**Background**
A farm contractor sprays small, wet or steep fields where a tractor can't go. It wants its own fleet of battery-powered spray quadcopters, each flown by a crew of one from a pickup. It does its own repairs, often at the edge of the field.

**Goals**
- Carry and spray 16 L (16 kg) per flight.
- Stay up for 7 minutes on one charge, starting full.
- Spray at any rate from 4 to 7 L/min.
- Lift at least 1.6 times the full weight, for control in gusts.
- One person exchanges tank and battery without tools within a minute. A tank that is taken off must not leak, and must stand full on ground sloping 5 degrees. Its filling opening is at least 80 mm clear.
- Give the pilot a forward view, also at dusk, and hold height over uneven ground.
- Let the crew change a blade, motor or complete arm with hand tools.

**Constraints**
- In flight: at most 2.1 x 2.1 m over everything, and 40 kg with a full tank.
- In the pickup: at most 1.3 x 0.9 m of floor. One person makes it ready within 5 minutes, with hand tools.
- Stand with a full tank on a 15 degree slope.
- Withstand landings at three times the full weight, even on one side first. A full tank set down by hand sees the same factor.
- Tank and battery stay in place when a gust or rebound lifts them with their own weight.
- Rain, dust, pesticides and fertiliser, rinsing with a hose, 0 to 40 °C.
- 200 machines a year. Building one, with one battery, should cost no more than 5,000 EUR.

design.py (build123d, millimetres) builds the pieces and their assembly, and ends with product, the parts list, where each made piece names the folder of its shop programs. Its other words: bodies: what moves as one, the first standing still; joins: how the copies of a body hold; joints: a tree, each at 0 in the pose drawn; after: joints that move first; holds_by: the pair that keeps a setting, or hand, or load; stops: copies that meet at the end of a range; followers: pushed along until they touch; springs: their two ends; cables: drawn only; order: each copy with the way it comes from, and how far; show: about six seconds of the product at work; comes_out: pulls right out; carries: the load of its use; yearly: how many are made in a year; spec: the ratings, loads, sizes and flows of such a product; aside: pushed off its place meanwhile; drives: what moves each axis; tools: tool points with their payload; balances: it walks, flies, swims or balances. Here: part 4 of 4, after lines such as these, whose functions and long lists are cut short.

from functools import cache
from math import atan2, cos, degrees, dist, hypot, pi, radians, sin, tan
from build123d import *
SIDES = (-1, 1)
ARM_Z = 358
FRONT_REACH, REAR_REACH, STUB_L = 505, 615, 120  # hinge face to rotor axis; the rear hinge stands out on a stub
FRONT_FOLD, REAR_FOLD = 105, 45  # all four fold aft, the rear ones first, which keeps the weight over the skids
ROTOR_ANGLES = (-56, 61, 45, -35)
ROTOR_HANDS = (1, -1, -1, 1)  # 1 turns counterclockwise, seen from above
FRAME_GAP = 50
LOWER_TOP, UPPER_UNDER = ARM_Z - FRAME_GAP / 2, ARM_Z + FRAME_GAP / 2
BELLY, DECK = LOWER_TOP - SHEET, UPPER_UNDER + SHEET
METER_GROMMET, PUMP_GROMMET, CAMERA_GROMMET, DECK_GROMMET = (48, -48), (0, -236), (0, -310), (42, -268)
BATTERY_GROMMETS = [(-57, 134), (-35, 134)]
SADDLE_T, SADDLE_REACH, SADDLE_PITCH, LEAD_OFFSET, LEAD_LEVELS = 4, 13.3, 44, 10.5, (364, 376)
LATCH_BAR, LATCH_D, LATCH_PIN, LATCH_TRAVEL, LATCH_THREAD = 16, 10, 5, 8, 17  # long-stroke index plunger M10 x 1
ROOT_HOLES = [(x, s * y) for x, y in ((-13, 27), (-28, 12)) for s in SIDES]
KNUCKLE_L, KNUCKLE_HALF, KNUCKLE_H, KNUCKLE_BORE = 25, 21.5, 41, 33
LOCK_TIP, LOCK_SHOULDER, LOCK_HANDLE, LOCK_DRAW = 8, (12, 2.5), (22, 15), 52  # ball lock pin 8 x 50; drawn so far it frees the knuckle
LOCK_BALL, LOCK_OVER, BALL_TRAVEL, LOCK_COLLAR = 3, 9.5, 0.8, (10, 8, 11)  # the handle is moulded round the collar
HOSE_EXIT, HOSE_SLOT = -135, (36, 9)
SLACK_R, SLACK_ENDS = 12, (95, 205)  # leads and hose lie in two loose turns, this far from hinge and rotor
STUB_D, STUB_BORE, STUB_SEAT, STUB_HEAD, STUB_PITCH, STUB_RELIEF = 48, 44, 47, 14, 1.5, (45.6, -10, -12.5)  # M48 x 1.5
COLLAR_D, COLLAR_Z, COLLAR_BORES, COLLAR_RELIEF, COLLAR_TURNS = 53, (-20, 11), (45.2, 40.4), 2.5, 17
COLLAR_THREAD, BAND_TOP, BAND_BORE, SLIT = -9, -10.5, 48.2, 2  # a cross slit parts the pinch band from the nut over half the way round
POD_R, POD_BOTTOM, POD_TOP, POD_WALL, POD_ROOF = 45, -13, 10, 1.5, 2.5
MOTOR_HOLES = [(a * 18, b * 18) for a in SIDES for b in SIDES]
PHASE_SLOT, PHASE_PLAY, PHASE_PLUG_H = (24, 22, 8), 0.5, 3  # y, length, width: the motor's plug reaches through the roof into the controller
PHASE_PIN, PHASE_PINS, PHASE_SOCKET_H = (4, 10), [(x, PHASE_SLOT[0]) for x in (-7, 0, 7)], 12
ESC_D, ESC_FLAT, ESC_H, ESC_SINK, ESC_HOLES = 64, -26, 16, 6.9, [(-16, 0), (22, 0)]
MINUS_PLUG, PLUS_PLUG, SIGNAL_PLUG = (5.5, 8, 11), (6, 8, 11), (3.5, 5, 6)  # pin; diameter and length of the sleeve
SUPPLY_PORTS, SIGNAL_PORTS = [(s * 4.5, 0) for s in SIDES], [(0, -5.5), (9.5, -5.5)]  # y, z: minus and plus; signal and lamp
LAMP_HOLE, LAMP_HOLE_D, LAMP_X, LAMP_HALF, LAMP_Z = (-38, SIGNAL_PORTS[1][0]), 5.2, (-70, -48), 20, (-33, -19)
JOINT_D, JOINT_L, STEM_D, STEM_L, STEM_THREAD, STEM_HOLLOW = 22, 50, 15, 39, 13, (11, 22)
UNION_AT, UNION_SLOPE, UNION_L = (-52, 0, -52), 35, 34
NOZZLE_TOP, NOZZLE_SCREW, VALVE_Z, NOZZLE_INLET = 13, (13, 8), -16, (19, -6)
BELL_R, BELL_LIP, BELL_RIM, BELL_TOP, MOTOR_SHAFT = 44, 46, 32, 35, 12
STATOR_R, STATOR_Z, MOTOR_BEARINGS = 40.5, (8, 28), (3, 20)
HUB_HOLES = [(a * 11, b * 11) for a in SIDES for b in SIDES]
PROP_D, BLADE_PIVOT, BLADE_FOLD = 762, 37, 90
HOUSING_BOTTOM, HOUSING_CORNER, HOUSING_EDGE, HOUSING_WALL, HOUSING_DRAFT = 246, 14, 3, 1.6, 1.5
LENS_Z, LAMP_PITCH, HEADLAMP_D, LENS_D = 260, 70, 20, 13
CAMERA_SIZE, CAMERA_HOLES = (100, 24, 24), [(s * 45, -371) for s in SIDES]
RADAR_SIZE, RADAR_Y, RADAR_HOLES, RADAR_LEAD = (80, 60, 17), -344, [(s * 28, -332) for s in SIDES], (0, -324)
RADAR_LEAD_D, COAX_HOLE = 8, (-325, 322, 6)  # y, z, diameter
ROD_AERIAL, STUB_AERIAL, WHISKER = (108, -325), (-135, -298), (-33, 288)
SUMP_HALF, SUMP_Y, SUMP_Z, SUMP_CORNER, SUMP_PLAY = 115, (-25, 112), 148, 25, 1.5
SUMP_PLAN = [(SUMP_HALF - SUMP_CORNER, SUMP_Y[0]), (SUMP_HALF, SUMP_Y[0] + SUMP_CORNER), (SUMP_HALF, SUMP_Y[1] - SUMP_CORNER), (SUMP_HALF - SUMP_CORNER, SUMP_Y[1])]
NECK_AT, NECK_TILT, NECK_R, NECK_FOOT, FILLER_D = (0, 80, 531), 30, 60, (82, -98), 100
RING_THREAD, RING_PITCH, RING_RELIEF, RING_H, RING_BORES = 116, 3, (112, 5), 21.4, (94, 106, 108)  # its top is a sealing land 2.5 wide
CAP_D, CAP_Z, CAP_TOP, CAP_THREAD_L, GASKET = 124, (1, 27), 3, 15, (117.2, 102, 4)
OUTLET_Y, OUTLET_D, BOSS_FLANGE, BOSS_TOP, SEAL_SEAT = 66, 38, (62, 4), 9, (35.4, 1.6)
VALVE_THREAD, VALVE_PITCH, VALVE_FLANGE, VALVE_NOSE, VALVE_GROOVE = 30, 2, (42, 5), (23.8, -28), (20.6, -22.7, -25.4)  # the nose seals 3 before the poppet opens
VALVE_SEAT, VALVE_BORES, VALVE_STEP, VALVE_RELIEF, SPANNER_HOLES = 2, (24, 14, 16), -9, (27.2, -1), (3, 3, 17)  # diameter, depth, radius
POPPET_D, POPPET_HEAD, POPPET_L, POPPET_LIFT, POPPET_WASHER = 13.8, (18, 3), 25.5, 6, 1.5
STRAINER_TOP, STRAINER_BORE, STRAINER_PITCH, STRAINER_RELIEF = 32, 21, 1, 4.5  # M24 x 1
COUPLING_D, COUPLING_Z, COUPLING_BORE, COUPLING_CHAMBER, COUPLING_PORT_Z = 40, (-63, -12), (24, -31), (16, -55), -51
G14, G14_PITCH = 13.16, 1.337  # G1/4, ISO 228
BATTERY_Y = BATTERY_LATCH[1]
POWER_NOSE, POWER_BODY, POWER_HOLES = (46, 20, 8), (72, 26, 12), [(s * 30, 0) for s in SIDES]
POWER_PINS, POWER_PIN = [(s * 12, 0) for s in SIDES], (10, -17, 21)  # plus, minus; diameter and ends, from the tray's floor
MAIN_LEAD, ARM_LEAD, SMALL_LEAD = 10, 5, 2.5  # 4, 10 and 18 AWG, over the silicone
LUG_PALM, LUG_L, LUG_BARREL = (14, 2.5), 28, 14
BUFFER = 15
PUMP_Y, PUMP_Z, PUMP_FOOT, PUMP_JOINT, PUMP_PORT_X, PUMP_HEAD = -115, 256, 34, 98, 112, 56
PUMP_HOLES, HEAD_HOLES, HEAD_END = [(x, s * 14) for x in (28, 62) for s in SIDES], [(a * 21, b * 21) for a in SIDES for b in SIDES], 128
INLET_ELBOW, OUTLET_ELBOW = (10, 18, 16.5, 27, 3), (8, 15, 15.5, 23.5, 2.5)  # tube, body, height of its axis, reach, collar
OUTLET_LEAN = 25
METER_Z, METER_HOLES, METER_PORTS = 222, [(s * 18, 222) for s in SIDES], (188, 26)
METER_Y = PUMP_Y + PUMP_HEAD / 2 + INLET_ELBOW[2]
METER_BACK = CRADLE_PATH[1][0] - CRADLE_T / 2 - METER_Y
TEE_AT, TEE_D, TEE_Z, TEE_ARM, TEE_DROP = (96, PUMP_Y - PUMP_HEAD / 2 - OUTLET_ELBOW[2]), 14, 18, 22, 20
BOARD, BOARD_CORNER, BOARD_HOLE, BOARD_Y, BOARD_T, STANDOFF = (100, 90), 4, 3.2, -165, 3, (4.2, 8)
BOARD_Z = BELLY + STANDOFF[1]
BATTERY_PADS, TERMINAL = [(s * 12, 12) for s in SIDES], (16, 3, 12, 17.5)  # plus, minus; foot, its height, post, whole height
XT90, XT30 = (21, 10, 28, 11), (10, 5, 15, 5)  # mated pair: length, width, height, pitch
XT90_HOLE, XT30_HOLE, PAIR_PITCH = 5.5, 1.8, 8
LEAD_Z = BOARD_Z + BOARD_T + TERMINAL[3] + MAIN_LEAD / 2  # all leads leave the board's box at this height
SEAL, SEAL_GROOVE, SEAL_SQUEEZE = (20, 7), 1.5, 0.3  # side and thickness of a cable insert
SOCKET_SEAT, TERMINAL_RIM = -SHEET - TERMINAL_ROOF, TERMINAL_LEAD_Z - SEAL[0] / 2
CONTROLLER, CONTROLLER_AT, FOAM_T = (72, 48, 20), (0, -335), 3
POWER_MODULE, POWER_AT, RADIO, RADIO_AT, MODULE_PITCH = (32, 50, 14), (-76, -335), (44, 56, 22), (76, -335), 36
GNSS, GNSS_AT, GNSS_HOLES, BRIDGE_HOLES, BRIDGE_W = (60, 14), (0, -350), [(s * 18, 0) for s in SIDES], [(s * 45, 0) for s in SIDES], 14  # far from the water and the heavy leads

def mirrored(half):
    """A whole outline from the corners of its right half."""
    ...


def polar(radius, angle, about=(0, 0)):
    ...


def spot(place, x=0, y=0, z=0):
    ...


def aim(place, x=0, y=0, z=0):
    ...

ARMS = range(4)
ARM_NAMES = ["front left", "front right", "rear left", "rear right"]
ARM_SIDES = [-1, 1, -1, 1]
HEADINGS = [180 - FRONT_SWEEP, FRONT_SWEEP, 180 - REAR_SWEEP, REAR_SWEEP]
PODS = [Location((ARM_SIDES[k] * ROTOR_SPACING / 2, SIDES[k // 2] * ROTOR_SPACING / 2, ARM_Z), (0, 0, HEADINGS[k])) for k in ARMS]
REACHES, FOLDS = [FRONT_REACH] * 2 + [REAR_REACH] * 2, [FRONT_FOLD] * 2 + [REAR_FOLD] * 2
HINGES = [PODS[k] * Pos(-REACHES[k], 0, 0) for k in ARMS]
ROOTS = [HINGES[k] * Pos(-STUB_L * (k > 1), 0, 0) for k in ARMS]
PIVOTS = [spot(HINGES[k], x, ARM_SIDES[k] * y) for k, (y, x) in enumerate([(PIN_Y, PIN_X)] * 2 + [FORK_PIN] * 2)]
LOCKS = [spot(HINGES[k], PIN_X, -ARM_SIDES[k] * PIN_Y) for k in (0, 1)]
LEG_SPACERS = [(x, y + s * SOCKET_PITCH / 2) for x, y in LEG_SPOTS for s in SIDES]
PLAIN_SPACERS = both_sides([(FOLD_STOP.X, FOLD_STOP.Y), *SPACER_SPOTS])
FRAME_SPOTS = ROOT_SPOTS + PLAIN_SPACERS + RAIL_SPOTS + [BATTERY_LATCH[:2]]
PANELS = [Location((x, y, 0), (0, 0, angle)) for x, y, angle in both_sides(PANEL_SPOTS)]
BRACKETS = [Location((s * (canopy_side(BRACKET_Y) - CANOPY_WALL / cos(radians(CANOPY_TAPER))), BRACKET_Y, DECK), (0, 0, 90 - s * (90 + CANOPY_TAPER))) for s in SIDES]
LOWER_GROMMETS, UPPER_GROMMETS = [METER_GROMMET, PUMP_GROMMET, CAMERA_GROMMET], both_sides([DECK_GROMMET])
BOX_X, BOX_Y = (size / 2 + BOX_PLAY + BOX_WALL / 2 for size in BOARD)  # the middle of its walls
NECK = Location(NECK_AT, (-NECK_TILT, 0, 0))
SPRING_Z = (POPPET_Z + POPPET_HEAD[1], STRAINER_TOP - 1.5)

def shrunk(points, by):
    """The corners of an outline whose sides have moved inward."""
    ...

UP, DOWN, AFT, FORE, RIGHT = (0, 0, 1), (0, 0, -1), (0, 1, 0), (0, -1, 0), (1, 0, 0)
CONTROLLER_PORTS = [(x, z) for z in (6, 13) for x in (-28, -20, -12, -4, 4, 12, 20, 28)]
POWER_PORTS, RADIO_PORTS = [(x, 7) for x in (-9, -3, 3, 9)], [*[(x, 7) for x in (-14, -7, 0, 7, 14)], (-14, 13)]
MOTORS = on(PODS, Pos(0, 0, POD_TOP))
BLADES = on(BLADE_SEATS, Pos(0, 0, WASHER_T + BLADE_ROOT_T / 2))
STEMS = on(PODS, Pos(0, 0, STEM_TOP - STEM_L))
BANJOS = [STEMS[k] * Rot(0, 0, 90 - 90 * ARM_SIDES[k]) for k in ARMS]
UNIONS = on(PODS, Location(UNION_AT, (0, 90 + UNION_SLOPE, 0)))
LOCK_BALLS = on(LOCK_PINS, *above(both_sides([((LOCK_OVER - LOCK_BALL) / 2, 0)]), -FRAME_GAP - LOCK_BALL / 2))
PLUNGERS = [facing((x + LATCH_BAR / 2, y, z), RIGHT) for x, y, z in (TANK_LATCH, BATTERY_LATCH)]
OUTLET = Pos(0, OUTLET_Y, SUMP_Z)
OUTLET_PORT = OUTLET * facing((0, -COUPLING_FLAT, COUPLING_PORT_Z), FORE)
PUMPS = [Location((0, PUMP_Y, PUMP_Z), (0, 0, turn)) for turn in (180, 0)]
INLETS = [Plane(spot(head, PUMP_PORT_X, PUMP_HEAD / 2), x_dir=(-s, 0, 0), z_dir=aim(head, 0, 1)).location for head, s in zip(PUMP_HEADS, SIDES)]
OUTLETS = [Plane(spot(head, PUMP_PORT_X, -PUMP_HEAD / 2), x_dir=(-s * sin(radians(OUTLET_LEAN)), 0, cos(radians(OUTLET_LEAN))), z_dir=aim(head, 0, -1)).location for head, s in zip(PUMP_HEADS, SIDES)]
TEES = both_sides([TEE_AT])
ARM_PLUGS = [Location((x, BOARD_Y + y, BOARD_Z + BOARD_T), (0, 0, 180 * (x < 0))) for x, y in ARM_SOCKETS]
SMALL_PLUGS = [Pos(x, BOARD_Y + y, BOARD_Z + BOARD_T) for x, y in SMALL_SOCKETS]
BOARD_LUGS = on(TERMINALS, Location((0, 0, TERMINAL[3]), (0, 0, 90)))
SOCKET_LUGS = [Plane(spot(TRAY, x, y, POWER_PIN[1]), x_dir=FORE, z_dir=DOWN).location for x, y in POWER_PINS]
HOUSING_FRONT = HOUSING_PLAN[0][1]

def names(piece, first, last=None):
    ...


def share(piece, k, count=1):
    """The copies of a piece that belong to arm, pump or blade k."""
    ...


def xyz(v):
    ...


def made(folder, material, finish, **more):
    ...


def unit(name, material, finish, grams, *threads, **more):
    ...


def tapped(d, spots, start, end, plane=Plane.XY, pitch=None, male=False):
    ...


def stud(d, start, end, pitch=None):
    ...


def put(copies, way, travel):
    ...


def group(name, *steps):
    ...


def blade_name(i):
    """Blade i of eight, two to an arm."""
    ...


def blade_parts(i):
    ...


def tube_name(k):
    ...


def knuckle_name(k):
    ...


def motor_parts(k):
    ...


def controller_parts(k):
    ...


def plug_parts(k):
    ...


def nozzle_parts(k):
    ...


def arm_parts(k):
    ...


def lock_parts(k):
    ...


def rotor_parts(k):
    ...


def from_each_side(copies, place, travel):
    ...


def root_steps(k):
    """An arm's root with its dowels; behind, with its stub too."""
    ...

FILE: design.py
def arm_steps(k):
    """The leads are threaded from the frame outward, one plug at a time, and hang from the open pod until the controller is plugged on."""
    out, name, rivets = aim(HINGES[k], 1), ARM_NAMES[k], from_each_side(share("Tube rivet", k, 2), HINGES[k], 15)
    pod = [put([f"@{name} pod"], out, 60), *from_each_side(share("Pod bolt", k, 4), PODS[k], 10), put(share("Pinch screw", k, 2), aim(PODS[k], 0, -1), 20)]
    if k < 2:
        arm = [group(f"{name} arm", put([knuckle_name(k)], UP, 50), put(share("Hinge bush", k, 4)[:2], UP, 15), put(share("Hinge bush", k, 4)[2:], DOWN, 15), put([tube_name(k)], out, 55), *rivets, *pod),
               {"put": [f"@{name} arm"], "path": [xyz(out * 24), xyz(out * 40)]}, put(share("Arm pivot", k), DOWN, 65), put(share("Pivot washer", k), UP, 12), put(share("Pivot nut", k), UP, 12),
               put(lock_parts(k), DOWN, FRAME_GAP + LOCK_TIP + 2),
               *[put([ball], (-s, 0, 0), BALL_TRAVEL) for ball, s in zip(share("Lock ball", k, 2), SIDES)]]  # the balls step out as the button is let go
    else:
        arm = [group(f"{name} tube", put([knuckle_name(k)], UP, 50), put([tube_name(k)], out, 55)),
               put([f"@{name} tube"], out, 30), put(share("Hinge pin", k - 2), UP, 40), put(lock_parts(k)[:1], out, REAR_REACH),
               put(lock_parts(k)[1:2], aim(HINGES[k], 0, 1), 10), put(lock_parts(k)[2:], aim(HINGES[k], 0, -1), 25), *rivets, *pod]
    return [
        group(f"{name} drop", put(share("Pod cover", k), UP, 20), put(share("Rubber joint", k), DOWN, 20), put(share("Joint nut", k), UP, 20), put(share("Drop stem", k), DOWN, 15)),
        group(f"{name} pod", put(share("Motor pod", k), UP, 50), put(share("Lead bush", k), -out, 70)),
        *arm,
        group(f"{name} controller", put(controller_parts(k), UP, 10), put(plug_parts(k), -out, 10)),
        put([f"@{name} controller"], DOWN, 30), put(share("Controller screw", k, 2), UP, 10), put(sum(motor_parts(k), []), UP, 30), put(share("Motor screw", k, 4), DOWN, 35),
        put([f"@{name} drop"], DOWN, 20), put(share("Cover screw", k, 3), DOWN, 12), put(nozzle_parts(k), DOWN, 20), put(share("Nozzle screw", k), aim(STEMS[k], 0, -1), 15),
        put(share("Navigation lamp", k), DOWN, 15), put(share("Hose union", k), DOWN, 30)]


def way(body, d, *corners):
    """Points of a lead or hose on one body, with each corner rounded to four diameters or what its legs allow."""
    corners = [Vector(c) for c in corners]
    legs = [b - a for a, b in zip(corners, corners[1:])]
    needs = [0, *[4 * d * tan(radians(a.get_angle(b)) / 2) for a, b in zip(legs, legs[1:])], 0]
    fits = [min(1, 0.96 * leg.length / max(a + b, 0.1)) for leg, a, b in zip(legs, needs, needs[1:])]
    points = [(corners[0], legs[0])]
    for i in range(1, len(legs)):
        cut = needs[i] * min(fits[i - 1], fits[i])
        points += [(corners[i] - legs[i - 1].normalized() * cut, legs[i - 1]), (corners[i] + legs[i].normalized() * cut, legs[i])] if cut > 0.5 else [(corners[i], legs[i])]
    return [[body, xyz(p), xyz(v.normalized())] for p, v in [*points, (corners[-1], legs[-1])]]


def lead(d, finish, *corners, body="frame"):
    return {"d": d, "finish": finish, "through": way(body, d, *corners)}


def arm_lead(k, d, finish, lane, in_frame, in_arm):
    """From the frame through the hinge and out along the tube, where two loose turns give the slack for folding."""
    hinge, arm, first, last = HINGES[k], f"{ARM_NAMES[k]} arm", SLACK_ENDS[0], REACHES[k] - SLACK_ENDS[1]
    step, turns = (last - first) / 8, [degrees(atan2(lane[1], lane[0])) + 90 * i for i in range(9)]
    slack = [[arm, xyz(spot(hinge, first + i * step, *polar(SLACK_R, turn))), xyz(aim(hinge, step, *polar(SLACK_R * pi / 2, turn + 90)).normalized())] for i, turn in enumerate(turns)]
    return {"d": d, "finish": finish, "through": [*way("frame", d, *in_frame, spot(hinge, -STUB_HEAD, *lane)), *way(arm, d, spot(hinge, KNUCKLE_L, *lane), spot(hinge, first - 35, *lane)), *slack,
                                                 *way(arm, d, spot(hinge, last + 30, *lane), *in_arm)]}


def lane(grommet, n):
    """The place of lead n in a grommet."""
    return polar(6, 45 * n + 22, grommet) if n < 8 else grommet


def port(module, n):
    """The socket n of a module on the deck, and a point behind it."""
    at, size, ports, z = {"controller": (CONTROLLER_AT, CONTROLLER, CONTROLLER_PORTS, DECK + FOAM_T), "power": (POWER_AT, POWER_MODULE, POWER_PORTS, DECK), "radio": (RADIO_AT, RADIO, RADIO_PORTS, DECK)}[module]
    return [(at[0] + ports[n][0], at[1] + size[1] / 2 + back, z + ports[n][1]) for back in (-3, 9)]


def from_deck(module, n, side, place, z):
    """From a module's socket down through a grommet of the deck."""
    x, y = lane(UPPER_GROMMETS[side], place)
    return [*port(module, n), (x, y, DECK + 16), (x, y, z)]


def from_box(n, pole):
    """From a small plug up and out through its insert."""
    top = spot(SMALL_PLUGS[n], pole * XT30[3] / 2, 0, XT30[2])
    return [top, (top.X, top.Y, LEAD_Z), (top.X, BOARD_Y - BOX_Y - 10, LEAD_Z)]


def arm_cables(k):
    root, pod, side, rear = ROOTS[k], PODS[k], k % 2, k // 2
    cables = []
    for s, finish, port_at in zip(SIDES, (BLACK, RED), SUPPLY_PORTS):
        across, rise, bend = s * PAIR_PITCH / 2, LEAD_Z - BOARD_Z - BOARD_T, 41 - 3 * s * ARM_SIDES[k] * SIDES[rear]
        cables.append(arm_lead(k, ARM_LEAD, finish, (2.7 * s, 4), [spot(ARM_PLUGS[k], XT90[1] / 2, across, rise), spot(ARM_PLUGS[k], bend, across, rise), spot(root, -58, 2.7 * s, 4)],
                               [spot(pod, -72, 2.7 * s, 4), spot(pod, -56, *port_at), spot(pod, ESC_FLAT - PLUS_PLUG[2], *port_at)]))
    aft = [(ARM_SIDES[k] * 68, -225, 346), (ARM_SIDES[k] * 72, -160, 350)] * rear
    cables.append(arm_lead(k, 3, GREY, (-4.5, -4), [*from_deck("controller", (0, 7, 1, 6)[k], side, (2, 1, 1, 2)[k], 346 if rear else 351), *aft, spot(root, -58 if rear else -48, -4.5, -4)],
                           [spot(pod, -72, -4.5, -4), spot(pod, -56, *SIGNAL_PORTS[0]), spot(pod, ESC_FLAT - SIGNAL_PLUG[2], *SIGNAL_PORTS[0])]))
    (x, y), aftward = TEES[side], SIDES[rear]
    turn = spot(root, (x - root.position.X) / aim(root, 1).X, 1, -5.5)
    arm, inlet = f"{ARM_NAMES[k]} arm", (0, NOZZLE_INLET[0])
    cables.append(arm_lead(k, 6, HOSE, (1, -5.5), [(x, y + aftward * (TEE_ARM - 6), LOWER_TOP + TEE_Z), turn],
                           [spot(pod, HOSE_EXIT - 28, 0, -5.5), spot(pod, HOSE_EXIT + 24, 0, -32), spot(UNIONS[k], z=-UNION_L / 2 - 12), spot(UNIONS[k], z=-1.5)]))
    cables.append(lead(6, HOSE, spot(UNIONS[k], z=1.5), spot(UNIONS[k], z=UNION_L / 2 + 14), *[spot(BANJOS[k], *inlet, NOZZLE_INLET[1] + z) for z in (24, -10)], body=arm))
    cables += [lead(4, BLACK, spot(pod, *pin, POD_TOP + PHASE_PLUG_H), spot(pod, *pin, POD_TOP + STATOR_Z[0]), body=arm) for pin in PHASE_PINS]
    cables.append(lead(2, BLACK, spot(pod, LAMP_X[1], LAMP_HOLE[1], -28), spot(pod, *LAMP_HOLE, -28), spot(pod, LAMP_HOLE[0], *SIGNAL_PORTS[1]), spot(pod, ESC_FLAT - SIGNAL_PLUG[2], *SIGNAL_PORTS[1]), body=arm))
    return cables


def pump_cables(side):
    s = SIDES[side]
    cables = [lead(10, HOSE, (s * (METER_PORTS[1] - 12), METER_Y, PUMP_Z), spot(INLETS[side], INLET_ELBOW[3] - 14, 0, INLET_ELBOW[2])),
              lead(8, HOSE, spot(OUTLETS[side], OUTLET_ELBOW[3] - 12, 0, OUTLET_ELBOW[2]), spot(OUTLETS[side], (PUMP_PORT_X - TEE_AT[0]) / sin(radians(OUTLET_LEAN)), 0, OUTLET_ELBOW[2]), (*TEES[side], BELLY - 6))]
    for n, (pole, finish) in enumerate(zip(SIDES, (BLACK, RED))):
        x, y = lane(PUMP_GROMMET, ((3, 2), (1, 0))[side][n])
        tail = s * 24 + pole * 2
        cables.append(lead(SMALL_LEAD, finish, *from_box(side, pole), (x, y, LEAD_Z), (x, y, 300), (tail, -175, PUMP_Z), (tail, PUMP_Y - 25, PUMP_Z)))
    x, y = lane(PUMP_GROMMET, 5 + side)
    cables.append(lead(2.5, GREY, *from_deck("controller", (2, 5)[side], side, (0, 3)[side], 358), (x, y, 358), (x, y, 296), (s * 32, -177, PUMP_Z), (s * 32, PUMP_Y - 25, PUMP_Z)))
    return cables


def battery_lead(n):
    """From box to box, and one above the other in the guard's saddles."""
    first, last = (spot(lugs[n], LUG_L, 0, MAIN_LEAD / 2) for lugs in (SOCKET_LUGS, BOARD_LUGS))
    grommet, z = BATTERY_GROMMETS[n], LEAD_LEVELS[n]
    well = [(-x, y, z) for x, y in shrunk(mirrored(SUMP_PLAN), -LEAD_OFFSET)[3::-1]]
    return lead(MAIN_LEAD, (RED, BLACK)[n], first, first - (0, SEAL[1] + 1, 0), (first.X, 132, first.Z), (*grommet, 280), (*grommet, BELLY), (*grommet, z), *well,
                (last.X, -78 + 10 * n, last.Z), last + (0, SEAL[1] + 4, 0), last)


def lanyard(k):
    """Keeps a lock pin on the frame."""
    s, (x, y, _), screw = ARM_SIDES[k], LOCKS[k], spot(ROOTS[k], ROOT_HOLES[2][0], -ARM_SIDES[k] * abs(ROOT_HOLES[2][1]))
    handle = (x - s * LOCK_HANDLE[0] / 2, y, LOWER_TOP - LOCK_SHOULDER[1] - LOCK_HANDLE[1] / 2)
    return {"d": 1.2, "finish": BLACK, "through": [*way(f"{ARM_NAMES[k]} lock", 1.2, handle, (x - s * 16, y + 6, handle[2])),
                                                   *way("frame", 1.2, (s * 70, -272, 322), (s * 54, -262, 322), (s * 60, -244, 324), (screw.X - s * 4, screw.Y, BELLY - 1))]}


def nose_lead(d, module, n, place, rise, *tail):
    """From a module down through both plates into the camera housing."""
    x, y = lane(CAMERA_GROMMET, rise)
    return lead(d, BLACK, *from_deck(module, n, module != "power", place, 358), (x, y, 358), (x, y, 308), *tail)


MIDDLE = [(0, 0)]
RED, BLACK, GREY, HOSE = "red rubber", "black rubber", "grey rubber", "#dfe3e6 plastic"
ALU, BENT, ANODISED, STAINLESS, NATURAL = "aluminium 6061-T6", "aluminium 5052-H32", "black anodised", "stainless steel", "#e6e6e2 plastic"
MOTOR = "brushless outrunner motor 8120, 100 KV, 12S to 14S, 100 A peak, sealed bearings 6901, with a three-pin 4 mm phase plug"
ESC = "potted round sensorless speed controller for an 8120 drive, 14S, 80 A, 120 A peak, with supply, signal, lamp and phase sockets"
NOZZLE = "twin flat-fan nozzle set with diaphragm check valve, 0.4 to 1 L/min a tip"
PUMP = "diaphragm pump with brushless motor and driver, reversible head, 44 to 60 V 60 W, 4 L/min, 5 bar"
CAMERA = "HD pilot camera with two LED lamps, 12 V 6 W"
MAIN_PLUG = "anti-spark blind-mate battery connector, 10 mm contacts that float 0.5, M6 terminals, 60 V 200 A, 400 A peak"
PLUNGER = "long-stroke index plunger M10x1, pin 5, travel 8, with rest position"
LOCK_PIN = "ball lock pin 8 x 50 with round handle and lanyard, stainless, 28 kN double shear"
FITTINGS = {"Socket fitting": "acetal push-in connector for liquids, G1/4 to 10 mm tube", "Inlet elbow": "acetal push-in elbow for liquids, G1/4 to 10 mm tube", "Outlet elbow": "acetal push-in elbow for liquids, G1/4 to 8 mm tube"}
FASTENERS = {
    "ISO7380 M3x6": ["Board screw", "Module screw", "Sensor screw", "Lid screw", "Terminal lid screw", "Receiver screw"], "ISO7380 M3x8": ["Cover screw"], "ISO4762 M3x6": ["Pod bolt"], "ISO7380 M4x6": ["Buffer screw", "Aerial screw"],
    "ISO7380 M4x8": ["Motor screw", "Meter screw", "Pump screw", "Bracket screw", "Canopy screw"],
    "ISO7380 M4x10": ["Lower frame screw", "Upper frame screw", "Tray screw", "Mast screw", "Latch screw", "Battery socket screw"], "ISO7380 M4x12": ["Housing screw", "Socket screw", "Cradle screw", "Guide screw"],
    "ISO7380 M6x10": ["Lug screw"], "ISO7380 M4x35": ["Leg bolt"], "ISO7380 M5x25": ["Blade pivot"],
    "ISO4762 M4x20": ["Collar screw"], "ISO4762 M3x8": ["Bar screw"], "ISO4762 M3x10": ["Nozzle screw"], "ISO4762 M3x12": ["Pinch screw"], "ISO4762 M3x40": ["Head screw"],
    "ISO4762 M4x8": ["Hub screw"], "ISO4762 M4x14": ["Leg socket screw"], "ISO10642 M3x6": ["Controller screw"], "ISO10511 M4": ["Leg nut", "Plate nut", "Collar nut"],
    "ISO7040 M6": ["Joint nut", "Pivot nut"], "ISO7089 M6": ["Pivot washer"], "CLINCH M4": ["Clinch nut"], "STANDOFF M3x8": ["Board standoff"]}
UNLOCKED = [LOCK_DRAW] * 2 + [360 * COLLAR_TURNS] * 2
TANK_LIFT, BATTERY_LIFT = 300, 210
PARKED = [(90 - ARM_SIDES[k] * FOLDS[k] - ROTOR_ANGLES[k]) * ROTOR_HANDS[k] % 180 if k > 1 else (HEADINGS[k] - ROTOR_ANGLES[k]) * ROTOR_HANDS[k] % 180 for k in ARMS]  # rear propellers lie fore and aft when folded, front ones along their arms
SPACERS = len(PLAIN_SPACERS + LEG_SPACERS)
PUMP_PARTS = [names("Pump case", n) + names("Pump head", n) + names("Pump rotor", n) for n in (1, 2)]
CAMERA_PARTS = ["Camera-1", "Camera lens-1", *names("Headlamp", 1, 2)]
LEAD_INSERTS = names("Arm lead insert", 1, 4) + names("Main lead insert", 1, 2) + names("Small lead insert", 1, 3)
BALL_NAMES = [f"{name} ball {n}" for name in ARM_NAMES[:2] for n in (1, 2)]
each = lambda joint, values, arms=ARMS: {f"{ARM_NAMES[k]} {joint}": values[k] for k in arms}
pressed = lambda k: dict.fromkeys(BALL_NAMES[2 * k:2 * k + 2], BALL_TRAVEL)

product = {
    "name": "Agricultural spray quadcopter, 16 L",
    "yearly": 200,
    "pieces": {
        "Lower plate": made("lower_plate", ALU, ANODISED),
        "Upper plate": made("upper_plate", ALU, ANODISED),
        "Side panel": made("side_panel", ALU, ANODISED),
        "Spacer": made("spacer", ALU, ANODISED),
        "Side rail": made("side_rail", ALU, ANODISED),
        "Corner rail": made("corner_rail", ALU, ANODISED),
        "Lead guard": made("lead_guard", "PA12", "black plastic"),
        "Latch post": made("latch_post", ALU, ANODISED),
        "Latch block": made("latch_block", ALU, ANODISED),
        "Tank pad": made("tank_pad", "rubber EPDM", BLACK),
        "Leg socket": made("leg_socket", ALU, ANODISED),
        "Left leg": made("left_leg", ALU, ANODISED),
        "Right leg": made("right_leg", ALU, ANODISED),
        "Arm root": made("arm_root", ALU, ANODISED),
        "Front knuckle": made("knuckle", ALU, ANODISED),
        "Stub mount": made("stub_mount", ALU, ANODISED),
        "Arm stub": made("arm_stub", ALU, ANODISED, threads=stud(STUB_D, 0, STUB_RELIEF[1], STUB_PITCH)),
        "Rear knuckle": made("rear_knuckle", ALU, ANODISED),
        "Arm collar": made("arm_collar", ALU, ANODISED, threads=tapped(STUB_D, MIDDLE, COLLAR_THREAD, 0, pitch=STUB_PITCH)),
        "Motor pod": made("motor_pod", ALU, ANODISED),
        "Pod cover": made("pod_cover", "PA6-GF30", "black plastic"),
        "Drop stem": made("drop_stem", ALU, ANODISED),
        "Propeller hub": made("propeller_hub", ALU, ANODISED),
        "Clamp bar": made("clamp_bar", ALU, ANODISED),
        "CCW blade": made("ccw_blade", "PA6-GF30", "#3c3c3c plastic"),
        "CW blade": made("cw_blade", "PA6-GF30", "#3c3c3c plastic"),
        "Blade tang": made("blade_tang", "aluminium 7075-T6", ANODISED),
        "Blade sleeve": made("blade_sleeve", "stainless steel 303", STAINLESS),
        "Tank": made("tank", "HDPE", NATURAL),
        "Tank runner": made("tank_runner", "HDPE", NATURAL),
        "Filler ring": made("filler_ring", "HDPE", NATURAL, threads=stud(RING_THREAD, RING_RELIEF[1], RING_H, RING_PITCH)),
        "Filler cap": made("filler_cap", "PP", NATURAL, threads=tapped(RING_THREAD, MIDDLE, CAP_Z[0], CAP_Z[0] + CAP_THREAD_L, pitch=RING_PITCH)),
        "Cap gasket": made("cap_gasket", "foam", "black foam"),
        "Outlet boss": made("outlet_boss", "HDPE", NATURAL, threads=tapped(VALVE_THREAD, MIDDLE, SEAL_SEAT[1] - BOSS_FLANGE[1], BOSS_TOP, pitch=VALVE_PITCH)),
        "Valve body": made("valve_body", "acetal (POM)", "black plastic", threads=stud(VALVE_THREAD, VALVE_RELIEF[1], BOSS_TOP, VALVE_PITCH)
                           + tapped(VALVE_BORES[0], MIDDLE, BOSS_TOP, STRAINER_RELIEF, pitch=STRAINER_PITCH)),
        "Poppet": made("poppet", "acetal (POM)", "white plastic"),
        "Poppet washer": made("poppet_washer", "rubber FKM", BLACK),
        "Valve spring": made("valve_spring", "stainless steel 304", STAINLESS),
        "Tank socket": made("tank_socket", "acetal (POM)", "black plastic"),
        "Cradle": made("cradle", BENT, ANODISED),
        "Pump bracket": made("pump_bracket", BENT, ANODISED),
        "Battery tray": made("battery_tray", BENT, ANODISED),
        "Guide pin": made("guide_pin", "acetal (POM)", "black plastic"),
        "Battery pad": made("tank_pad", "rubber EPDM", BLACK),

        "Power board": made("power_board", "FR4", "black plastic"),
        "Board box": made("board_box", "PA12", "black plastic"),
        "Box lid": made("box_lid", BENT, ANODISED),
        "Lid gasket": made("lid_gasket", "foam", "dark grey foam"),
        "Terminal box": made("terminal_box", "PA12", "black plastic"),
        "Terminal lid": made("terminal_lid", "PA12", "black plastic"),
        "Terminal gasket": made("terminal_gasket", "foam", "dark grey foam"),
        "Receiver bridge": made("receiver_bridge", ALU, ANODISED),
        "Controller pad": made("controller_pad", "foam", "dark grey foam"),
        "Canopy": made("canopy", "ASA", "#ea6a1c plastic"),
        "Canopy bracket": made("canopy_bracket", BENT, ANODISED),
        "Camera housing": made("camera_housing", "ASA", "black plastic"),
        **{piece: {"bought": standard, "finish": STAINLESS} for standard, pieces in FASTENERS.items() for piece in pieces},
        "Box insert": {"bought": "INSERT M3x4"},
        "Valve seal": {"bought": "ORING 30x2", "material": "rubber FKM"},
        "Nose seal": {"bought": "ORING 20.3x2", "material": "rubber FKM"},
        "Hinge pin": unit("slotted spring pin ISO 8752 5 x 26", "stainless spring steel 301", STAINLESS, 2.4),
        "Root dowel": unit("half-length grooved pin ISO 8745 4 x 8", "stainless steel 303", STAINLESS, 0.8),
        **{piece: unit("blind rivet 4 x 8, dome, stainless, grip 3 to 5", "stainless steel 304", "blackened steel", 1.1, set=True) for piece in ("Tube rivet", "Stub rivet")},
        "Lock pin": unit(LOCK_PIN, "stainless steel 304", STAINLESS, 28.5),
        "Lock ball": unit(LOCK_PIN, "stainless steel 420", STAINLESS, 0.11),
        "Lock handle": unit(LOCK_PIN, "pa6", "black plastic", 5.9),
        "Push pin": unit("grooved pin ISO 8740 4 x 45", "stainless steel 303", STAINLESS, 4.4),
        "Leg plug": unit("ribbed plug for round tube 20 x 1.5", "TPE", "black plastic", 1.6),
        "Blade bush": unit("wrapped plain bush 8 x 10 x 8, ISO 3547", "bronze", "bronze", 1.8),
        "Grommet": unit("cable grommet, groove 25 x 2, bore 19, flange 28", "rubber EPDM", BLACK, 3),
        "Lead bush": unit("push-in cable bush for an 18 mm hole, bore 15, 10 long", "TPE", BLACK, 1.1),
        "Lead grommet": unit("cable grommet, groove 16 x 2, bore 11, flange 19", "rubber EPDM", BLACK, 1.3),
        **{f"{kind} lead insert": unit(f"slit cable insert 20 x 20, IP65, {holes}", "rubber EPDM", BLACK, 2.7) for kind, holes in (("Arm", "two holes 5"), ("Main", "one hole 10"), ("Small", "two holes 2.5"))},
        "Latch body": unit(PLUNGER, "zinc steel", "zinc steel", 10, stud(10, -1, -LATCH_THREAD, 1)),
        "Latch pin": unit(PLUNGER, "steel pin, blackened, with a pa6 knob", "black", 10),
        "Hinge bush": unit("flanged plain bush 8 x 10 x 7.5, flange 15, plastic", "filled pa6 with solid lubricant", "dark grey plastic", 0.45),
        "Arm pivot": unit("shoulder screw 8 x 50, M6, ISO 7379, 12.9", "alloy steel 12.9", "blackened steel", 27, stud(6, -2.6, -11)),
        "Lower blade washer": unit("ptfe thrust washer 8.2 x 18 x 1", "PTFE", "dark grey plastic", 0.45),
        "Upper blade washer": unit("ptfe thrust washer 8.2 x 18 x 0.5", "PTFE", "dark grey plastic", 0.22),
        "Wave spring": unit("three-turn wave spring 8.4 x 16, free length 4, 80 N at 1.5", "stainless spring steel 301", STAINLESS, 0.7),
        "Front tube": unit("carbon fibre tube 40 x 37 x 430, drilled", "carbon fibre", "#262626 plastic", 120),
        "Rear tube": unit("carbon fibre tube 40 x 37 x 557, drilled", "carbon fibre", "#262626 plastic", 156),
        "Motor base": unit(MOTOR, "aluminium", ANODISED, 75, tapped(4, MOTOR_HOLES, 0, 6.5)),
        "Phase plug": unit(MOTOR, "PA6 V0 with gold-plated brass pins", "black plastic", 4),
        "Motor stator": unit(MOTOR, "copper on silicon steel", "copper", 270),
        "Motor bearing": unit(MOTOR, "bearing steel", "steel", 11),
        "Motor bell": unit(MOTOR, "aluminium and steel", ANODISED, 130, tapped(4, HUB_HOLES, BELL_TOP, STATOR_Z[1] + 1)),
        "Motor magnets": unit(MOTOR, "neodymium", "nickel", 68),
        "Speed controller": unit(ESC, "aluminium", "dark grey anodised", 75, tapped(3, ESC_HOLES, POD_TOP - POD_ROOF, POD_TOP - POD_ROOF - 5)),
        **{piece: unit(ESC, "PA6 V0 with gold-plated brass contacts", "black plastic", grams) for piece, grams in (("Supply socket", 4), ("Phase socket", 3))},
        "Minus plug": unit("bullet plug 5.5 mm with sleeve, for 10 AWG, 100 A", "brass", "black plastic", 2.2),
        "Plus plug": unit("bullet plug 6 mm with sleeve, for 10 AWG, 100 A", "brass", "red plastic", 2.5),
        "Signal plug": unit("round three-pole plug 3.5 mm, moulded on its lead", "brass in TPE", "grey plastic", 0.6),
        "Navigation lamp": unit("LED navigation lamp, 5 V 1 W, self-adhesive", "PC", "#c8c8c8 plastic", 9),
        "Rubber joint": unit("rubber buffer mount 22 x 50 M6, two studs 10 mm", "rubber with steel studs", BLACK, 30, stud(6, 0, 10), stud(6, -JOINT_L, -JOINT_L - 10)),
        "Nozzle body": unit(NOZZLE, "acetal", "black plastic", 25, tapped(3, [NOZZLE_SCREW], -0.75, -4.5, Plane.XZ)),
        "Nozzle inlet": unit(NOZZLE, "acetal", "black plastic", 5),
        "Twin adapter": unit(NOZZLE, "acetal", "black plastic", 18),
        "Nozzle cap": unit(NOZZLE, "acetal", "#e0502c plastic", 6),
        "Nozzle tip": unit(NOZZLE, "ceramic in acetal", "yellow plastic", 1.5),
        "Hose union": unit("push-in straight union, 6 mm tube", "acetal", "#1c2848 plastic", 4),
        **{piece: unit(name, "acetal", "black plastic", 10, stud(G14, 0, -7, G14_PITCH)) for piece, name in FITTINGS.items()},
        "Bulkhead tee": unit("push-in bulkhead tee M14x1, 8 mm to two 6 mm tubes", "pbt", "black plastic", 12, stud(TEE_D, 0, -TEE_DROP, 1)),
        "Bulkhead nut": unit("bulkhead nut M14x1", "brass", "nickel", 4, tapped(TEE_D, MIDDLE, 0, 4, pitch=1)),
        "Pump case": unit(PUMP, "PA6-GF30 and aluminium", "black plastic", 175, tapped(4, PUMP_HOLES, PUMP_FOOT, PUMP_FOOT - 7), tapped(3, HEAD_HOLES, PUMP_JOINT, PUMP_JOINT - 12, Plane.YZ)),
        "Pump head": unit(PUMP, "PP-GF30", "black plastic", 64, *[tapped(G14, [(PUMP_PORT_X, 0)], s * PUMP_HEAD / 2, s * (PUMP_HEAD / 2 - 9), Plane.XZ, G14_PITCH) for s in SIDES]),
        "Pump rotor": unit(PUMP, "steel", "steel", 110),
        "Pump buffer": unit("chloroprene vibration damper, 15 across and 15 high, M4 stud and M4 hole", "rubber CR with steel plates", BLACK, 7.6, stud(4, 0, 10), tapped(4, MIDDLE, -BUFFER, 4.5 - BUFFER)),
        "Flow meter": unit("turbine flow meter with twin outlet, 10 mm push-in, 0.5 to 10 L/min, 5 V", "acetal", "white plastic", 45,
                           tapped(4, METER_HOLES, -METER_BACK, 7 - METER_BACK, Plane.XZ)),
        "Strainer": unit("screw-in suction strainer M24x1, 30 long, 50 mesh", "PP", "blue plastic", 3, stud(VALVE_BORES[0], VALVE_SEAT, BOSS_TOP, STRAINER_PITCH)),
        "Vent valve": unit("umbrella vent valve 16 mm", "silicone", "white rubber", 0.4),
        "Battery": unit("plug-in lithium polymer battery pack in a hard case, 14S 51.8 V 18 Ah 20C, keyed, with 300 A fuse, protection board and thermistor", "PC-ABS", "#4a4c50 plastic", 6000),
        "Battery socket": unit(MAIN_PLUG, "PA6-GF30 V0", "black plastic", 36, tapped(4, POWER_HOLES, SOCKET_SEAT, SOCKET_SEAT - 8)),
        "Battery contact": unit(MAIN_PLUG, "brass", "gold", 21, tapped(6, MIDDLE, POWER_PIN[1], POWER_PIN[1] + 10)),
        "Board terminal": unit("soldered power terminal M6, 36 pins, 350 A", "brass", "tin", 19, tapped(6, MIDDLE, TERMINAL[3], TERMINAL[1] + 2)),
        "Cable lug": unit("tubular cable lug 25 mm2, M6, with adhesive heat-shrink", "copper", "tin", 8),
        "Arm plug": unit("XT90 board socket with right-angle plug, 90 A, 120 A peak", "PA6 V0", "yellow plastic", 15),
        "Small plug": unit("XT30 board socket with plug, 30 A", "PA6 V0", "yellow plastic", 2),
        "Flight controller": unit("agricultural flight controller with gyros, accelerometers and barometer, IP65, 5 V 5 W", "aluminium", "dark grey anodised", 85),
        "Power module": unit("power module, IP65, 14S in, 5 V 3 A and 12 V 3 A out", "aluminium", ANODISED, 35, tapped(3, [(0, s * MODULE_PITCH / 2) for s in SIDES], 0, 6)),
        "Radio link": unit("radio control and video link, IP65, 12 V 6 W", "aluminium", ANODISED, 70, tapped(3, [(0, s * MODULE_PITCH / 2) for s in SIDES], 0, 6)),
        "Satellite receiver": unit("satellite receiver with compass, 5 V", "ABS", "black plastic", 35, tapped(3, GNSS_HOLES, 0, 6)),
        "Camera": unit(CAMERA, "aluminium", "black plastic", 55, tapped(3, CAMERA_HOLES, HOUSING_BOTTOM + HOUSING_WALL, HOUSING_BOTTOM + HOUSING_WALL + 6)),
        "Headlamp": unit(CAMERA, "PC", "#d8cdb4 plastic", 0.5),
        "Camera lens": unit(CAMERA, "glass", "#20242c plastic", 0.3),
        "Terrain radar": unit("terrain radar 24 GHz, 5 V 1.5 W", "ASA", "black plastic", 70, tapped(3, RADAR_HOLES, HOUSING_BOTTOM, HOUSING_BOTTOM - 6)),
        "Rod aerial": unit("rod aerial 900 MHz with coaxial lead", "ABS", "black plastic", 14, tapped(4, MIDDLE, 0, -6)),
        "Stub aerial": unit("stub aerial 2.4 GHz with coaxial lead", "ABS", "black plastic", 7, tapped(4, MIDDLE, 0, -6)),
        "Whisker aerial": unit("wire aerial 2.4 GHz with coaxial lead", "ABS", "#333333 plastic", 2),
    },
    "bodies": {
        "frame": ["Lower plate-1"],
        **{f"{name} arm": arm_parts(k) for k, name in enumerate(ARM_NAMES)},
        **{f"{name} lock": lock_parts(k) for k, name in enumerate(ARM_NAMES)},
        **{name: [ball] for name, ball in zip(BALL_NAMES, names("Lock ball", 1, 4))},
        **{f"{name} rotor": rotor_parts(k) for k, name in enumerate(ARM_NAMES)},
        **{f"{ARM_NAMES[i // 2]} blade {i % 2 + 1}": blade_parts(i) for i in range(len(BLADES))},
        "left pump": ["Pump rotor-1"], "right pump": ["Pump rotor-2"], "tank latch": ["Latch pin-1"], "battery latch": ["Latch pin-2"], "battery": ["Battery-1"],
        "tank": ["Tank-1", *names("Tank runner", 1, 2), "Filler ring-1", "Outlet boss-1", "Valve body-1", "Valve seal-1", "Nose seal-1", "Strainer-1", "Valve spring-1"],
        "cap": ["Filler cap-1", "Cap gasket-1", "Vent valve-1"], "poppet": ["Poppet-1", "Poppet washer-1"],
    },
    "joins": [
        *[[knuckle_name(k), tube_name(k), "glue"] for k in ARMS],
        *[[f"Arm stub-{n}", f"Stub mount-{n}", "glue"] for n in (1, 2)],
        *[[f"Hinge pin-{n}", f"Arm stub-{n}", "press"] for n in (1, 2)],
        *[[dowel, f"{('Arm root', 'Stub mount')[k // 2]}-{k % 2 + 1}", "press"] for k in ARMS for face in (0, 1) for dowel in share("Root dowel", k + 4 * face, 2)],
        *[[f"Leg plug-{n + 1}", ("Left leg-1", "Right leg-1")[n % 2], "press"] for n in range(4)],
        *[[f"Motor pod-{k + 1}", tube_name(k), "clamp"] for k in ARMS],
        *[[bush, knuckle_name(k), "press"] for k in (0, 1) for bush in share("Hinge bush", k, 4)],
        *[join for moulding, tang, bush in map(blade_parts, range(len(BLADES))) for join in ([moulding, tang, "overmould"], [bush, tang, "press"])],
        *[[f"Lead bush-{k + 1}", f"Motor pod-{k + 1}", "press"] for k in ARMS],
        *[[f"Navigation lamp-{k + 1}", f"Motor pod-{k + 1}", "glue"] for k in ARMS],
        *[[f"Nozzle body-{k + 1}", f"Drop stem-{k + 1}", "clamp"] for k in ARMS],
        *[[pad, "Upper plate-1", "glue"] for pad in [*names("Tank pad", 1, 4), "Controller pad-1"]],
        ["Flight controller-1", "Controller pad-1", "glue"],
        *[[f"Grommet-{n}", "Lower plate-1" if n <= len(LOWER_GROMMETS) else "Upper plate-1", "snap"] for n in range(1, 6)],
        *[[grommet, "Lower plate-1", "snap"] for grommet in names("Lead grommet", 1, 2)],
        *[[pad, "Battery tray-1", "glue"] for pad in names("Battery pad", 1, 4)],
        ["Board box-1", "Lower plate-1", "glue"], ["Lid gasket-1", "Box lid-1", "glue"],
        ["Terminal box-1", "Battery tray-1", "glue"], ["Terminal gasket-1", "Terminal lid-1", "glue"],
        *[[insert, box, "press"] for n, box in enumerate(("Board box-1", "Terminal box-1")) for insert in share("Box insert", n, 4)],
        *[[plug, f"Supply socket-{k + 1}", "press"] for k in ARMS for plug in plug_parts(k)],
        *[[terminal, "Power board-1", "solder"] for terminal in names("Board terminal", 1, 2)],
        *[[standoff, "Lower plate-1", "press"] for standoff in names("Board standoff", 1, 4)],
        *[[f"Clinch nut-{n + 1}", f"Canopy bracket-{n // 2 % 2 + 1}", "press"] for n in range(8)],
        *[[plug, "Power board-1", "solder"] for plug in names("Arm plug", 1, 4) + names("Small plug", 1, 3)],
        ["Filler ring-1", "Tank-1", "weld"], ["Outlet boss-1", "Tank-1", "weld"],  # spin welds
        *[[runner, "Tank-1", "weld"] for runner in names("Tank runner", 1, 2)],  # set in a jig, with hot-gas fillets on both sides
        ["Push pin-1", "Tank socket-1", "press"], ["Poppet washer-1", "Poppet-1", "press"],
        ["Cap gasket-1", "Filler cap-1", "press"], ["Vent valve-1", "Filler cap-1", "snap"], ["Whisker aerial-1", "Camera housing-1", "glue"],
    ],
    "joints": [
        *[{"name": f"{ARM_NAMES[k]} lock", "type": "slide", "on": "frame", "moves": f"{ARM_NAMES[k]} lock", "at": xyz(LOCKS[k]), "axis": DOWN, "range": [0, UNLOCKED[k]], "comes_out": True,
           "after": pressed(k), "holds_by": [f"Lock ball-{2 * k + 1}", f"Arm root-{k + 1}"]} for k in (0, 1)],
        *[{"name": name, "type": "slide", "on": f"{ARM_NAMES[i // 2]} lock", "moves": name, "at": xyz(LOCK_BALLS[i].position), "axis": [-SIDES[i % 2], 0, 0], "range": [0, BALL_TRAVEL]} for i, name in enumerate(BALL_NAMES)],
        *[{"name": f"{name} fold", "type": "hinge", "on": "frame", "moves": f"{name} arm", "at": xyz(PIVOTS[k]), "axis": [0, 0, ARM_SIDES[k]], "range": [0, FOLDS[k]],
           "after": {**pressed(k), **each("lock", UNLOCKED, range(k, 4, 2)), **each("rotor", PARKED, range(k, 4, 2)), **each("fold", FOLDS, range(k + 2, 4, 2))}} for k, name in enumerate(ARM_NAMES)],
        # A collar is captive on its tube: it screws onto the stub, and once off that it folds with the arm
        *[{"name": f"{ARM_NAMES[k]} lock", "type": "screw", "on": f"{ARM_NAMES[k]} arm", "moves": f"{ARM_NAMES[k]} lock", "at": xyz(HINGES[k].position), "axis": xyz(aim(HINGES[k], 1)), "pitch": STUB_PITCH,
           "range": [0, UNLOCKED[k]]} for k in (2, 3)],
        *[{"name": f"{name} rotor", "type": "hinge", "on": f"{name} arm", "moves": f"{name} rotor", "at": xyz(MOTORS[k].position), "axis": [0, 0, ROTOR_HANDS[k]]} for k, name in enumerate(ARM_NAMES)],
        *[{"name": f"{ARM_NAMES[i // 2]} blade {i % 2 + 1}", "type": "hinge", "on": f"{ARM_NAMES[i // 2]} rotor", "moves": f"{ARM_NAMES[i // 2]} blade {i % 2 + 1}", "at": xyz(place.position), "axis": UP,
           "range": [-BLADE_FOLD, BLADE_FOLD], "holds_by": [f"Upper blade washer-{i + 1}", blade_name(i)]} for i, place in enumerate(BLADES)],
        *[{"name": f"{side} pump", "type": "hinge", "on": "frame", "moves": f"{side} pump", "at": xyz(spot(place, 40)), "axis": xyz(aim(place, 1))} for side, place in zip(("left", "right"), PUMPS)],
        *[{"name": name, "type": "slide", "on": "frame", "moves": name, "at": xyz(place.position), "axis": RIGHT, "range": [0, LATCH_TRAVEL]} for name, place in zip(("tank latch", "battery latch"), PLUNGERS)],
        {"name": "tank", "type": "slide", "on": "frame", "moves": "tank", "at": [0, OUTLET_Y, ARM_Z], "axis": UP, "range": [0, TANK_LIFT], "comes_out": True, "after": {"tank latch": LATCH_TRAVEL},
         "holds_by": ["Latch pin-1", "Tank-1"]},
        {"name": "battery", "type": "slide", "on": "frame", "moves": "battery", "at": [0, BATTERY_Y, ARM_Z], "axis": UP, "range": [0, BATTERY_LIFT], "comes_out": True, "after": {"battery latch": LATCH_TRAVEL},
         "holds_by": ["Latch pin-2", "Battery-1"]},
        {"name": "cap", "type": "screw", "on": "tank", "moves": "cap", "at": NECK_AT, "axis": xyz(aim(NECK, z=1)), "pitch": RING_PITCH, "range": [0, 8 * 360], "comes_out": True},
        {"name": "poppet", "type": "slide", "on": "tank", "moves": "poppet", "at": xyz(OUTLET.position), "axis": UP, "range": [-POPPET_LIFT, 0]},
    ],
    "stops": [
        *[{"joint": f"{ARM_NAMES[k]} fold", "at": at, "between": [knuckle_name(k), f"Arm root-{k + 1}"]} for k in (0, 1) for at in (0, FRONT_FOLD)],
        *[{"joint": f"{ARM_NAMES[k]} fold", "at": 0, "between": [knuckle_name(k), f"Arm stub-{k - 1}"]} for k in (2, 3)],
        *[{"joint": f"{ARM_NAMES[k]} fold", "at": REAR_FOLD, "between": [tube_name(k), f"Spacer-{k - 1}"]} for k in (2, 3)],
        *[{"joint": f"{ARM_NAMES[i // 2]} blade {i % 2 + 1}", "at": s * BLADE_FOLD, "between": [blade_name(i), f"Propeller hub-{i // 2 + 1}"]} for i in range(len(BLADES)) for s in SIDES],
        {"joint": "tank", "at": 0, "between": ["Tank-1", "Tank pad-1"]},
        {"joint": "battery", "at": 0, "between": ["Battery-1", "Battery pad-1"]},
        {"joint": "poppet", "at": -POPPET_LIFT, "between": ["Poppet washer-1", "Valve body-1"]},
    ],
    "followers": [{"joint": "poppet", "between": ["Poppet-1", "Push pin-1"], "toward": -1}],
    "springs": [{"copy": "Valve spring-1", "from": ["poppet", xyz(spot(OUTLET, z=SPRING_Z[0]))], "to": ["tank", xyz(spot(OUTLET, z=SPRING_Z[1]))]}],
    "drives": [
        *[{"joint": f"{name} rotor", "by": [f"Motor stator-{k + 1}", f"Motor bell-{k + 1}"], "rated": 3.5, "peak": 9, "speed": 5000 * 6} for k, name in enumerate(ARM_NAMES)],
        *[{"joint": f"{side} pump", "by": parts[::2], "rated": 0.15, "peak": 0.3, "speed": 3000 * 6} for side, parts in zip(("left", "right"), PUMP_PARTS)],
    ],
    "tools": [{"on": "Tank-1", "at": [0, -20, 380], "payload_kg": 16}],
    "balances": True,
    "carries": [{"on": ["Tank-1"], "newtons": 160}],
    # At 35 kg each rotor lifts 86 N at 3,100 rpm with 3.4 N m. The controllers limit it to 4,300 rpm and 165 N, 1.9 times that, which it reaches down to 50 V; 5,000 rpm is the motor's speed without a propeller.
    # Rails. 51.8 V, 103 A in a loaded hover, 270 A at full throttle, 320 A with all four controllers at their limit: battery, its anti-spark socket, two 4 AWG leads with lugs, power board.
    # From the board an XT90 and a 10 AWG pair with bullet plugs to each speed controller (25 A hovering, 66 A at full throttle, 80 A at most), and the three-pin phase plug on to its motor;
    # a fused XT30 to each pump (1.2 A) and to the power module (1 A). Through each hinge the leads and the hose lie in a braided sleeve
    # 5 V, 3 A from the power module's fourth socket: flight controller, and through its leads satellite receiver, terrain radar and flow meter.
    # 12 V, 3 A from its third socket: radio link, and through it camera and lamps. Each speed controller feeds its navigation lamp.
    # One signal lead runs from the flight controller to each speed controller and pump. Commutation is sensorless: no encoders, no brakes.
    # Stop: the radio's stop command disarms all drives, a controller that loses its signal cuts out, and lifting the battery isolates everything.
    # Liquid: strainer, poppet, socket, flow meter, one pump a side, tee, a hose through each arm, check valve, two tips.
    "cables": [
        *[battery_lead(n) for n in (0, 1)],
        *[cable for k in ARMS for cable in arm_cables(k)],
        *[cable for side in (0, 1) for cable in pump_cables(side)],
        *[lanyard(k) for k in (0, 1)],
        lead(10, HOSE, spot(OUTLET_PORT, z=8), (0, 6, SUMP_Z + COUPLING_PORT_Z), (0, METER_Y, 172), (0, METER_Y, METER_PORTS[0] + 12)),
        *[lead(SMALL_LEAD, finish, *from_deck("power", n, 0, 3 + n, 371), *from_box(2, pole)[::-1]) for n, (pole, finish) in enumerate(zip(SIDES, (BLACK, RED)))],
        lead(3, BLACK, port("power", 3)[0], (-67, -294, DECK + 7), (-28, -294, DECK + 16), port("controller", 8)[0]),
        lead(3, RED, port("power", 2)[0], (-73, -286, DECK + 7), (-20, -286, DECK + 30), (20, -286, DECK + 30), (62, -286, DECK + 13), port("radio", 5)[0]),
        lead(3, BLACK, port("controller", 15)[0], (28, -294, DECK + 16), (62, -291, DECK + 7), port("radio", 0)[0]),
        lead(3, BLACK, port("controller", 11)[0], (-4, -298, DECK + 16), (-4, -298, DECK + FRAME_GAP + 8), (-4, GNSS_AT[1] + GNSS[0] / 2, DECK + FRAME_GAP + 8)),
        lead(3, BLACK, *from_deck("controller", 14, 1, 0, 374), (68, -215, 374), (68, -110, 374), (*METER_GROMMET, 362), (*METER_GROMMET, 290), (40, -54, METER_Z + 14), (13, -60, METER_Z + 12)),
        nose_lead(3, "controller", 13, 4, 5, (*RADAR_LEAD, 275), (*RADAR_LEAD, HOUSING_BOTTOM)),
        nose_lead(4, "radio", 1, 8, 6, (10, -335, LENS_Z), (10, HOUSING_FRONT + 2.5 + CAMERA_SIZE[1], LENS_Z)),
        nose_lead(2, "radio", 2, 5, 4, (WHISKER[0], -355, WHISKER[1]), (WHISKER[0], HOUSING_FRONT + 4, WHISKER[1])),
        nose_lead(2, "radio", 3, 6, 0, (60, *COAX_HOLE[:2]), (ROD_AERIAL[0] - 5.5, *COAX_HOLE[:2])),
        nose_lead(2, "radio", 4, 7, 3, (-60, *COAX_HOLE[:2]), (-118, *COAX_HOLE[:2]), (STUB_AERIAL[0] + 3, STUB_AERIAL[1] - 5, COAX_HOLE[1])),
    ],
    # Every screw that has no lock nut goes in with medium threadlocker, but for those in bare plastic. Bought plastic cases have brass inserts.
    # Blades are weighed and paired within 0.2 g, and each propeller is balanced on its hub.
    "order": [
        put(["Lower plate-1"], UP, 20),
        put(names("Board standoff", 1, 4), DOWN, 12),
        put(names("Grommet", 1, 3) + names("Lead grommet", 1, 2), UP, 10),
        put(["Latch block-1"], DOWN, 10),
        put(names("Latch screw", 1, 2), UP, 12),
        put([*names("Spacer", 1, SPACERS), "Latch post-1"], UP, 20),
        *[step for k in ARMS for step in root_steps(k)],
        put(names("Side rail", 1, 2) + names("Corner rail", 1, 2), UP, 55),
        put(names("Lower frame screw", 1, len(FRAME_SPOTS)), DOWN, 15),
        put(["Lead guard-1"], UP, 55),
        put(names("Leg socket", 1, 4), DOWN, 10),
        put(names("Leg socket screw", 1, 8), DOWN, 40),
        put(names("Bulkhead tee", 1, 2), UP, 30),
        put(names("Bulkhead nut", 1, 2), DOWN, 25),
        put(names("Pump buffer", 1, 4), DOWN, 15),
        put(names("Plate nut", 13, 16), UP, 12),
        group("socket", put(["Tank socket-1"], UP, 10), put(["Push pin-1"], UP, 50), put(["Socket fitting-1"], FORE, 12)),
        group("cradle", put(["Cradle-1"], UP, 10), put(["@socket"], UP, 20), put(names("Socket screw", 1, 2), DOWN, 15)),
        group("terminal box", put(["Terminal box-1"], UP, 10), put(names("Box insert", 5, 8), DOWN, 8)),
        group("tray", put(["Battery tray-1"], UP, 10), put(["@terminal box"], DOWN, 10), put(["Battery socket-1", *names("Battery contact", 1, 2)], DOWN, 60), put(names("Battery socket screw", 1, 2), UP, 12),
              put(names("Guide pin", 1, 2) + names("Battery pad", 1, 4), UP, 10), put(names("Guide screw", 1, 2), DOWN, 15)),
        put(["@cradle"], DOWN, 20),
        put(["@tray"], DOWN, 20),
        put(names("Cradle screw", 1, 4) + names("Tray screw", 1, 4), DOWN, 15),
        put(names("Plate nut", 1, 8), UP, 12),
        put(["Flow meter-1"], FORE, 20),
        put(names("Meter screw", 1, 2), AFT, 12),
        group("pumps", put(["Pump bracket-1"], UP, 10), *[put(parts, DOWN, 20) for parts in PUMP_PARTS], put(names("Pump screw", 1, 8), UP, 12),
              *[put(share("Head screw", n, 4), (s, 0, 0), 45) for n, s in enumerate(SIDES)],
              *[put(names(f"{end} elbow", 1, 2), towards, 12) for end, towards in (("Inlet", AFT), ("Outlet", FORE))]),
        put(["@pumps"], DOWN, 20),
        put(names("Buffer screw", 1, 4), DOWN, 10),
        group("camera", put(["Camera housing-1"], UP, 10), {"put": CAMERA_PARTS, "path": [[0, 8, 0], [0, 0, 100]]}, put(["Terrain radar-1"], DOWN, 10),
              put(names("Sensor screw", 1, 2), DOWN, 10), put(names("Sensor screw", 3, 4), UP, 100), put(["Whisker aerial-1"], FORE, 10)),
        put(["@camera"], DOWN, 20),
        put(names("Housing screw", 1, 4), DOWN, 16),
        put(names("Plate nut", 9, 12), UP, 12),
        put(["Rod aerial-1", "Stub aerial-1"], DOWN, 10),
        put(names("Aerial screw", 1, 2), UP, 10),
        group("box", put(["Board box-1"], UP, 10), put(names("Box insert", 1, 4), UP, 8)),
        put(["@box"], UP, 15),
        group("board", put(["Power board-1"], UP, 10), put(names("Arm plug", 1, 4) + names("Small plug", 1, 3) + names("Board terminal", 1, 2), UP, 10)),
        put(["@board"], UP, 45),
        put(names("Board screw", 1, 4), UP, 10),
        *[step for first, side in ((1, UP), (3, DOWN)) for step in (put(names("Cable lug", first, first + 1), side, 20), put(names("Lug screw", first, first + 1), side, 25))],
        put(names("Main lead insert", 3, 4), DOWN, 25),
        group("terminal lid", put(["Terminal lid-1"], UP, 10), put(["Terminal gasket-1"], UP, 20)),
        put(["@terminal lid"], DOWN, 20),
        put(names("Terminal lid screw", 1, 4), DOWN, 10),
        put(names("Side panel", 1, len(PANELS)), UP, 10),
        *[group(f"bracket {n + 1}", put(share("Canopy bracket", n), UP, 10), put(share("Clinch nut", n, 2), UP, 8), put(share("Clinch nut", n + 2, 2), aim(BRACKETS[n], -1), 8)) for n in (0, 1)],
        group("receiver", put(["Receiver bridge-1"], UP, 10), put(["Satellite receiver-1"], UP, 10), put(names("Receiver screw", 1, 2), DOWN, 10)),
        group("deck", put(["Upper plate-1"], UP, 10), put(names("Grommet", 4, 5), UP, 10), put(["@bracket 1"], UP, 10), put(["@bracket 2"], UP, 10), put(names("Bracket screw", 1, 4), DOWN, 12),
              put(["Power module-1", "Radio link-1", "Controller pad-1", *names("Spacer", SPACERS + 1, SPACERS + 2), *names("Tank pad", 1, 4)], UP, 10),
              put(names("Module screw", 1, 4) + names("Mast screw", 1, 2), DOWN, 14), put(["Flight controller-1"], UP, 10), put(["@receiver"], UP, 12), put(names("Mast screw", 3, 4), UP, 12)),
        put(["@deck"], UP, 30),
        put(names("Upper frame screw", 1, len(FRAME_SPOTS + LEG_SPACERS)), UP, 15),
        put(["Left leg-1", "Right leg-1"], DOWN, 95),
        put(names("Leg plug", 1, 4), UP, 15),
        *[step for n, s in enumerate(SIDES * 2) for step in (put(share("Leg bolt", n), (s, 0, 0), 40), put(share("Leg nut", n), (-s, 0, 0), 12))],
        *[put([f"Latch body-{n}", f"Latch pin-{n}"], RIGHT, 30) for n in (1, 2)],
        *[step for k in ARMS for step in arm_steps(k)],
        put(LEAD_INSERTS, UP, 35),
        group("lid", put(["Box lid-1"], UP, 10), put(["Lid gasket-1"], DOWN, 10)),
        put(["@lid"], UP, 20),
        put(names("Lid screw", 1, 4), UP, 10),
        put(["Canopy-1"], FORE, 200),
        *[put(share("Canopy screw", n, 2), aim(BRACKETS[n], 1), 12) for n in (0, 1)],
        put(names("Propeller hub", 1, 4), UP, 10),
        put(names("Hub screw", 1, 16), UP, 15),
        put(names("Blade sleeve", 1, 8), UP, 10),
        put(names("Lower blade washer", 1, 8), UP, 15),
        *[step for i in range(len(BLADES)) for step in (group(f"blade {i + 1}", put(share("Blade tang", i), UP, 10), put([blade_name(i)], UP, 10), put(share("Blade bush", i), UP, 12)), put([f"@blade {i + 1}"], UP, 20))],
        put(names("Upper blade washer", 1, 8), UP, 10),
        put(names("Wave spring", 1, 8), UP, 10),
        put(names("Clamp bar", 1, 4), UP, 10),
        put(names("Bar screw", 1, 8) + names("Blade pivot", 1, 8), UP, 30),
        group("poppet", put(["Poppet-1"], UP, 10), put(["Poppet washer-1"], DOWN, 30)),
        group("valve", put(["Valve body-1"], UP, 10), put(["Valve seal-1"], UP, 20), put(["Nose seal-1"], DOWN, 10), put(["@poppet"], UP, 35), put(["Valve spring-1"], UP, 10), put(["Strainer-1"], UP, 35)),
        group("cap", put(["Filler cap-1"], UP, 10), put(["Cap gasket-1", "Vent valve-1"], aim(NECK, z=-1), 30)),
        group("tank", put(["Tank-1"], UP, 10), put(["Filler ring-1"], aim(NECK, z=1), 10), put(["Outlet boss-1"], DOWN, 15), put(names("Tank runner", 1, 2), DOWN, 10),
              put(["@valve"], DOWN, 90), put(["@cap"], aim(NECK, z=1), 30)),
        {**put(["@tank"], UP, TANK_LIFT), "aside": {"Latch pin-1": [LATCH_TRAVEL, 0, 0]}},
        {**put(["Battery-1"], UP, BATTERY_LIFT), "aside": {"Latch pin-2": [LATCH_TRAVEL, 0, 0]}},
    ],
    "show": [
        {"move": {"tank latch": LATCH_TRAVEL, **pressed(0), **pressed(1)}, "seconds": 0.1},
        {"move": {**each("lock", UNLOCKED), **each("rotor", PARKED)}, "seconds": 0.5},
        {"move": {"tank": TANK_LIFT}, "seconds": 0.6},
        {"move": {"tank": 0}, "seconds": 0.6},
        {"move": {"tank latch": 0}, "seconds": 0.1},
        {"move": each("fold", FOLDS), "seconds": 1},
        {"move": each("fold", [0] * 4), "seconds": 1},
        {"move": each("lock", [0] * 4), "seconds": 0.3},
        {"move": dict.fromkeys(BALL_NAMES, 0), "seconds": 0.1},
        {"move": {**each("rotor", [2160] * 4), "left pump": 2160, "right pump": 2160}, "seconds": 3, "steady": True},
    ],
    "spec": {
        "grams": 17000,
        "volts": 51.8,
        "watts": 5300,
        "flows": [{"of": "water", "bar": 0.05, "in": xyz(spot(OUTLET, 30, 0, 20)), "out": xyz(spot(OUTLET, 7, 0, VALVE_NOSE[1] + 3)), "open": {"poppet": 0}, "shut": {"poppet": -POPPET_LIFT}, "bore": 4}],
    },
}
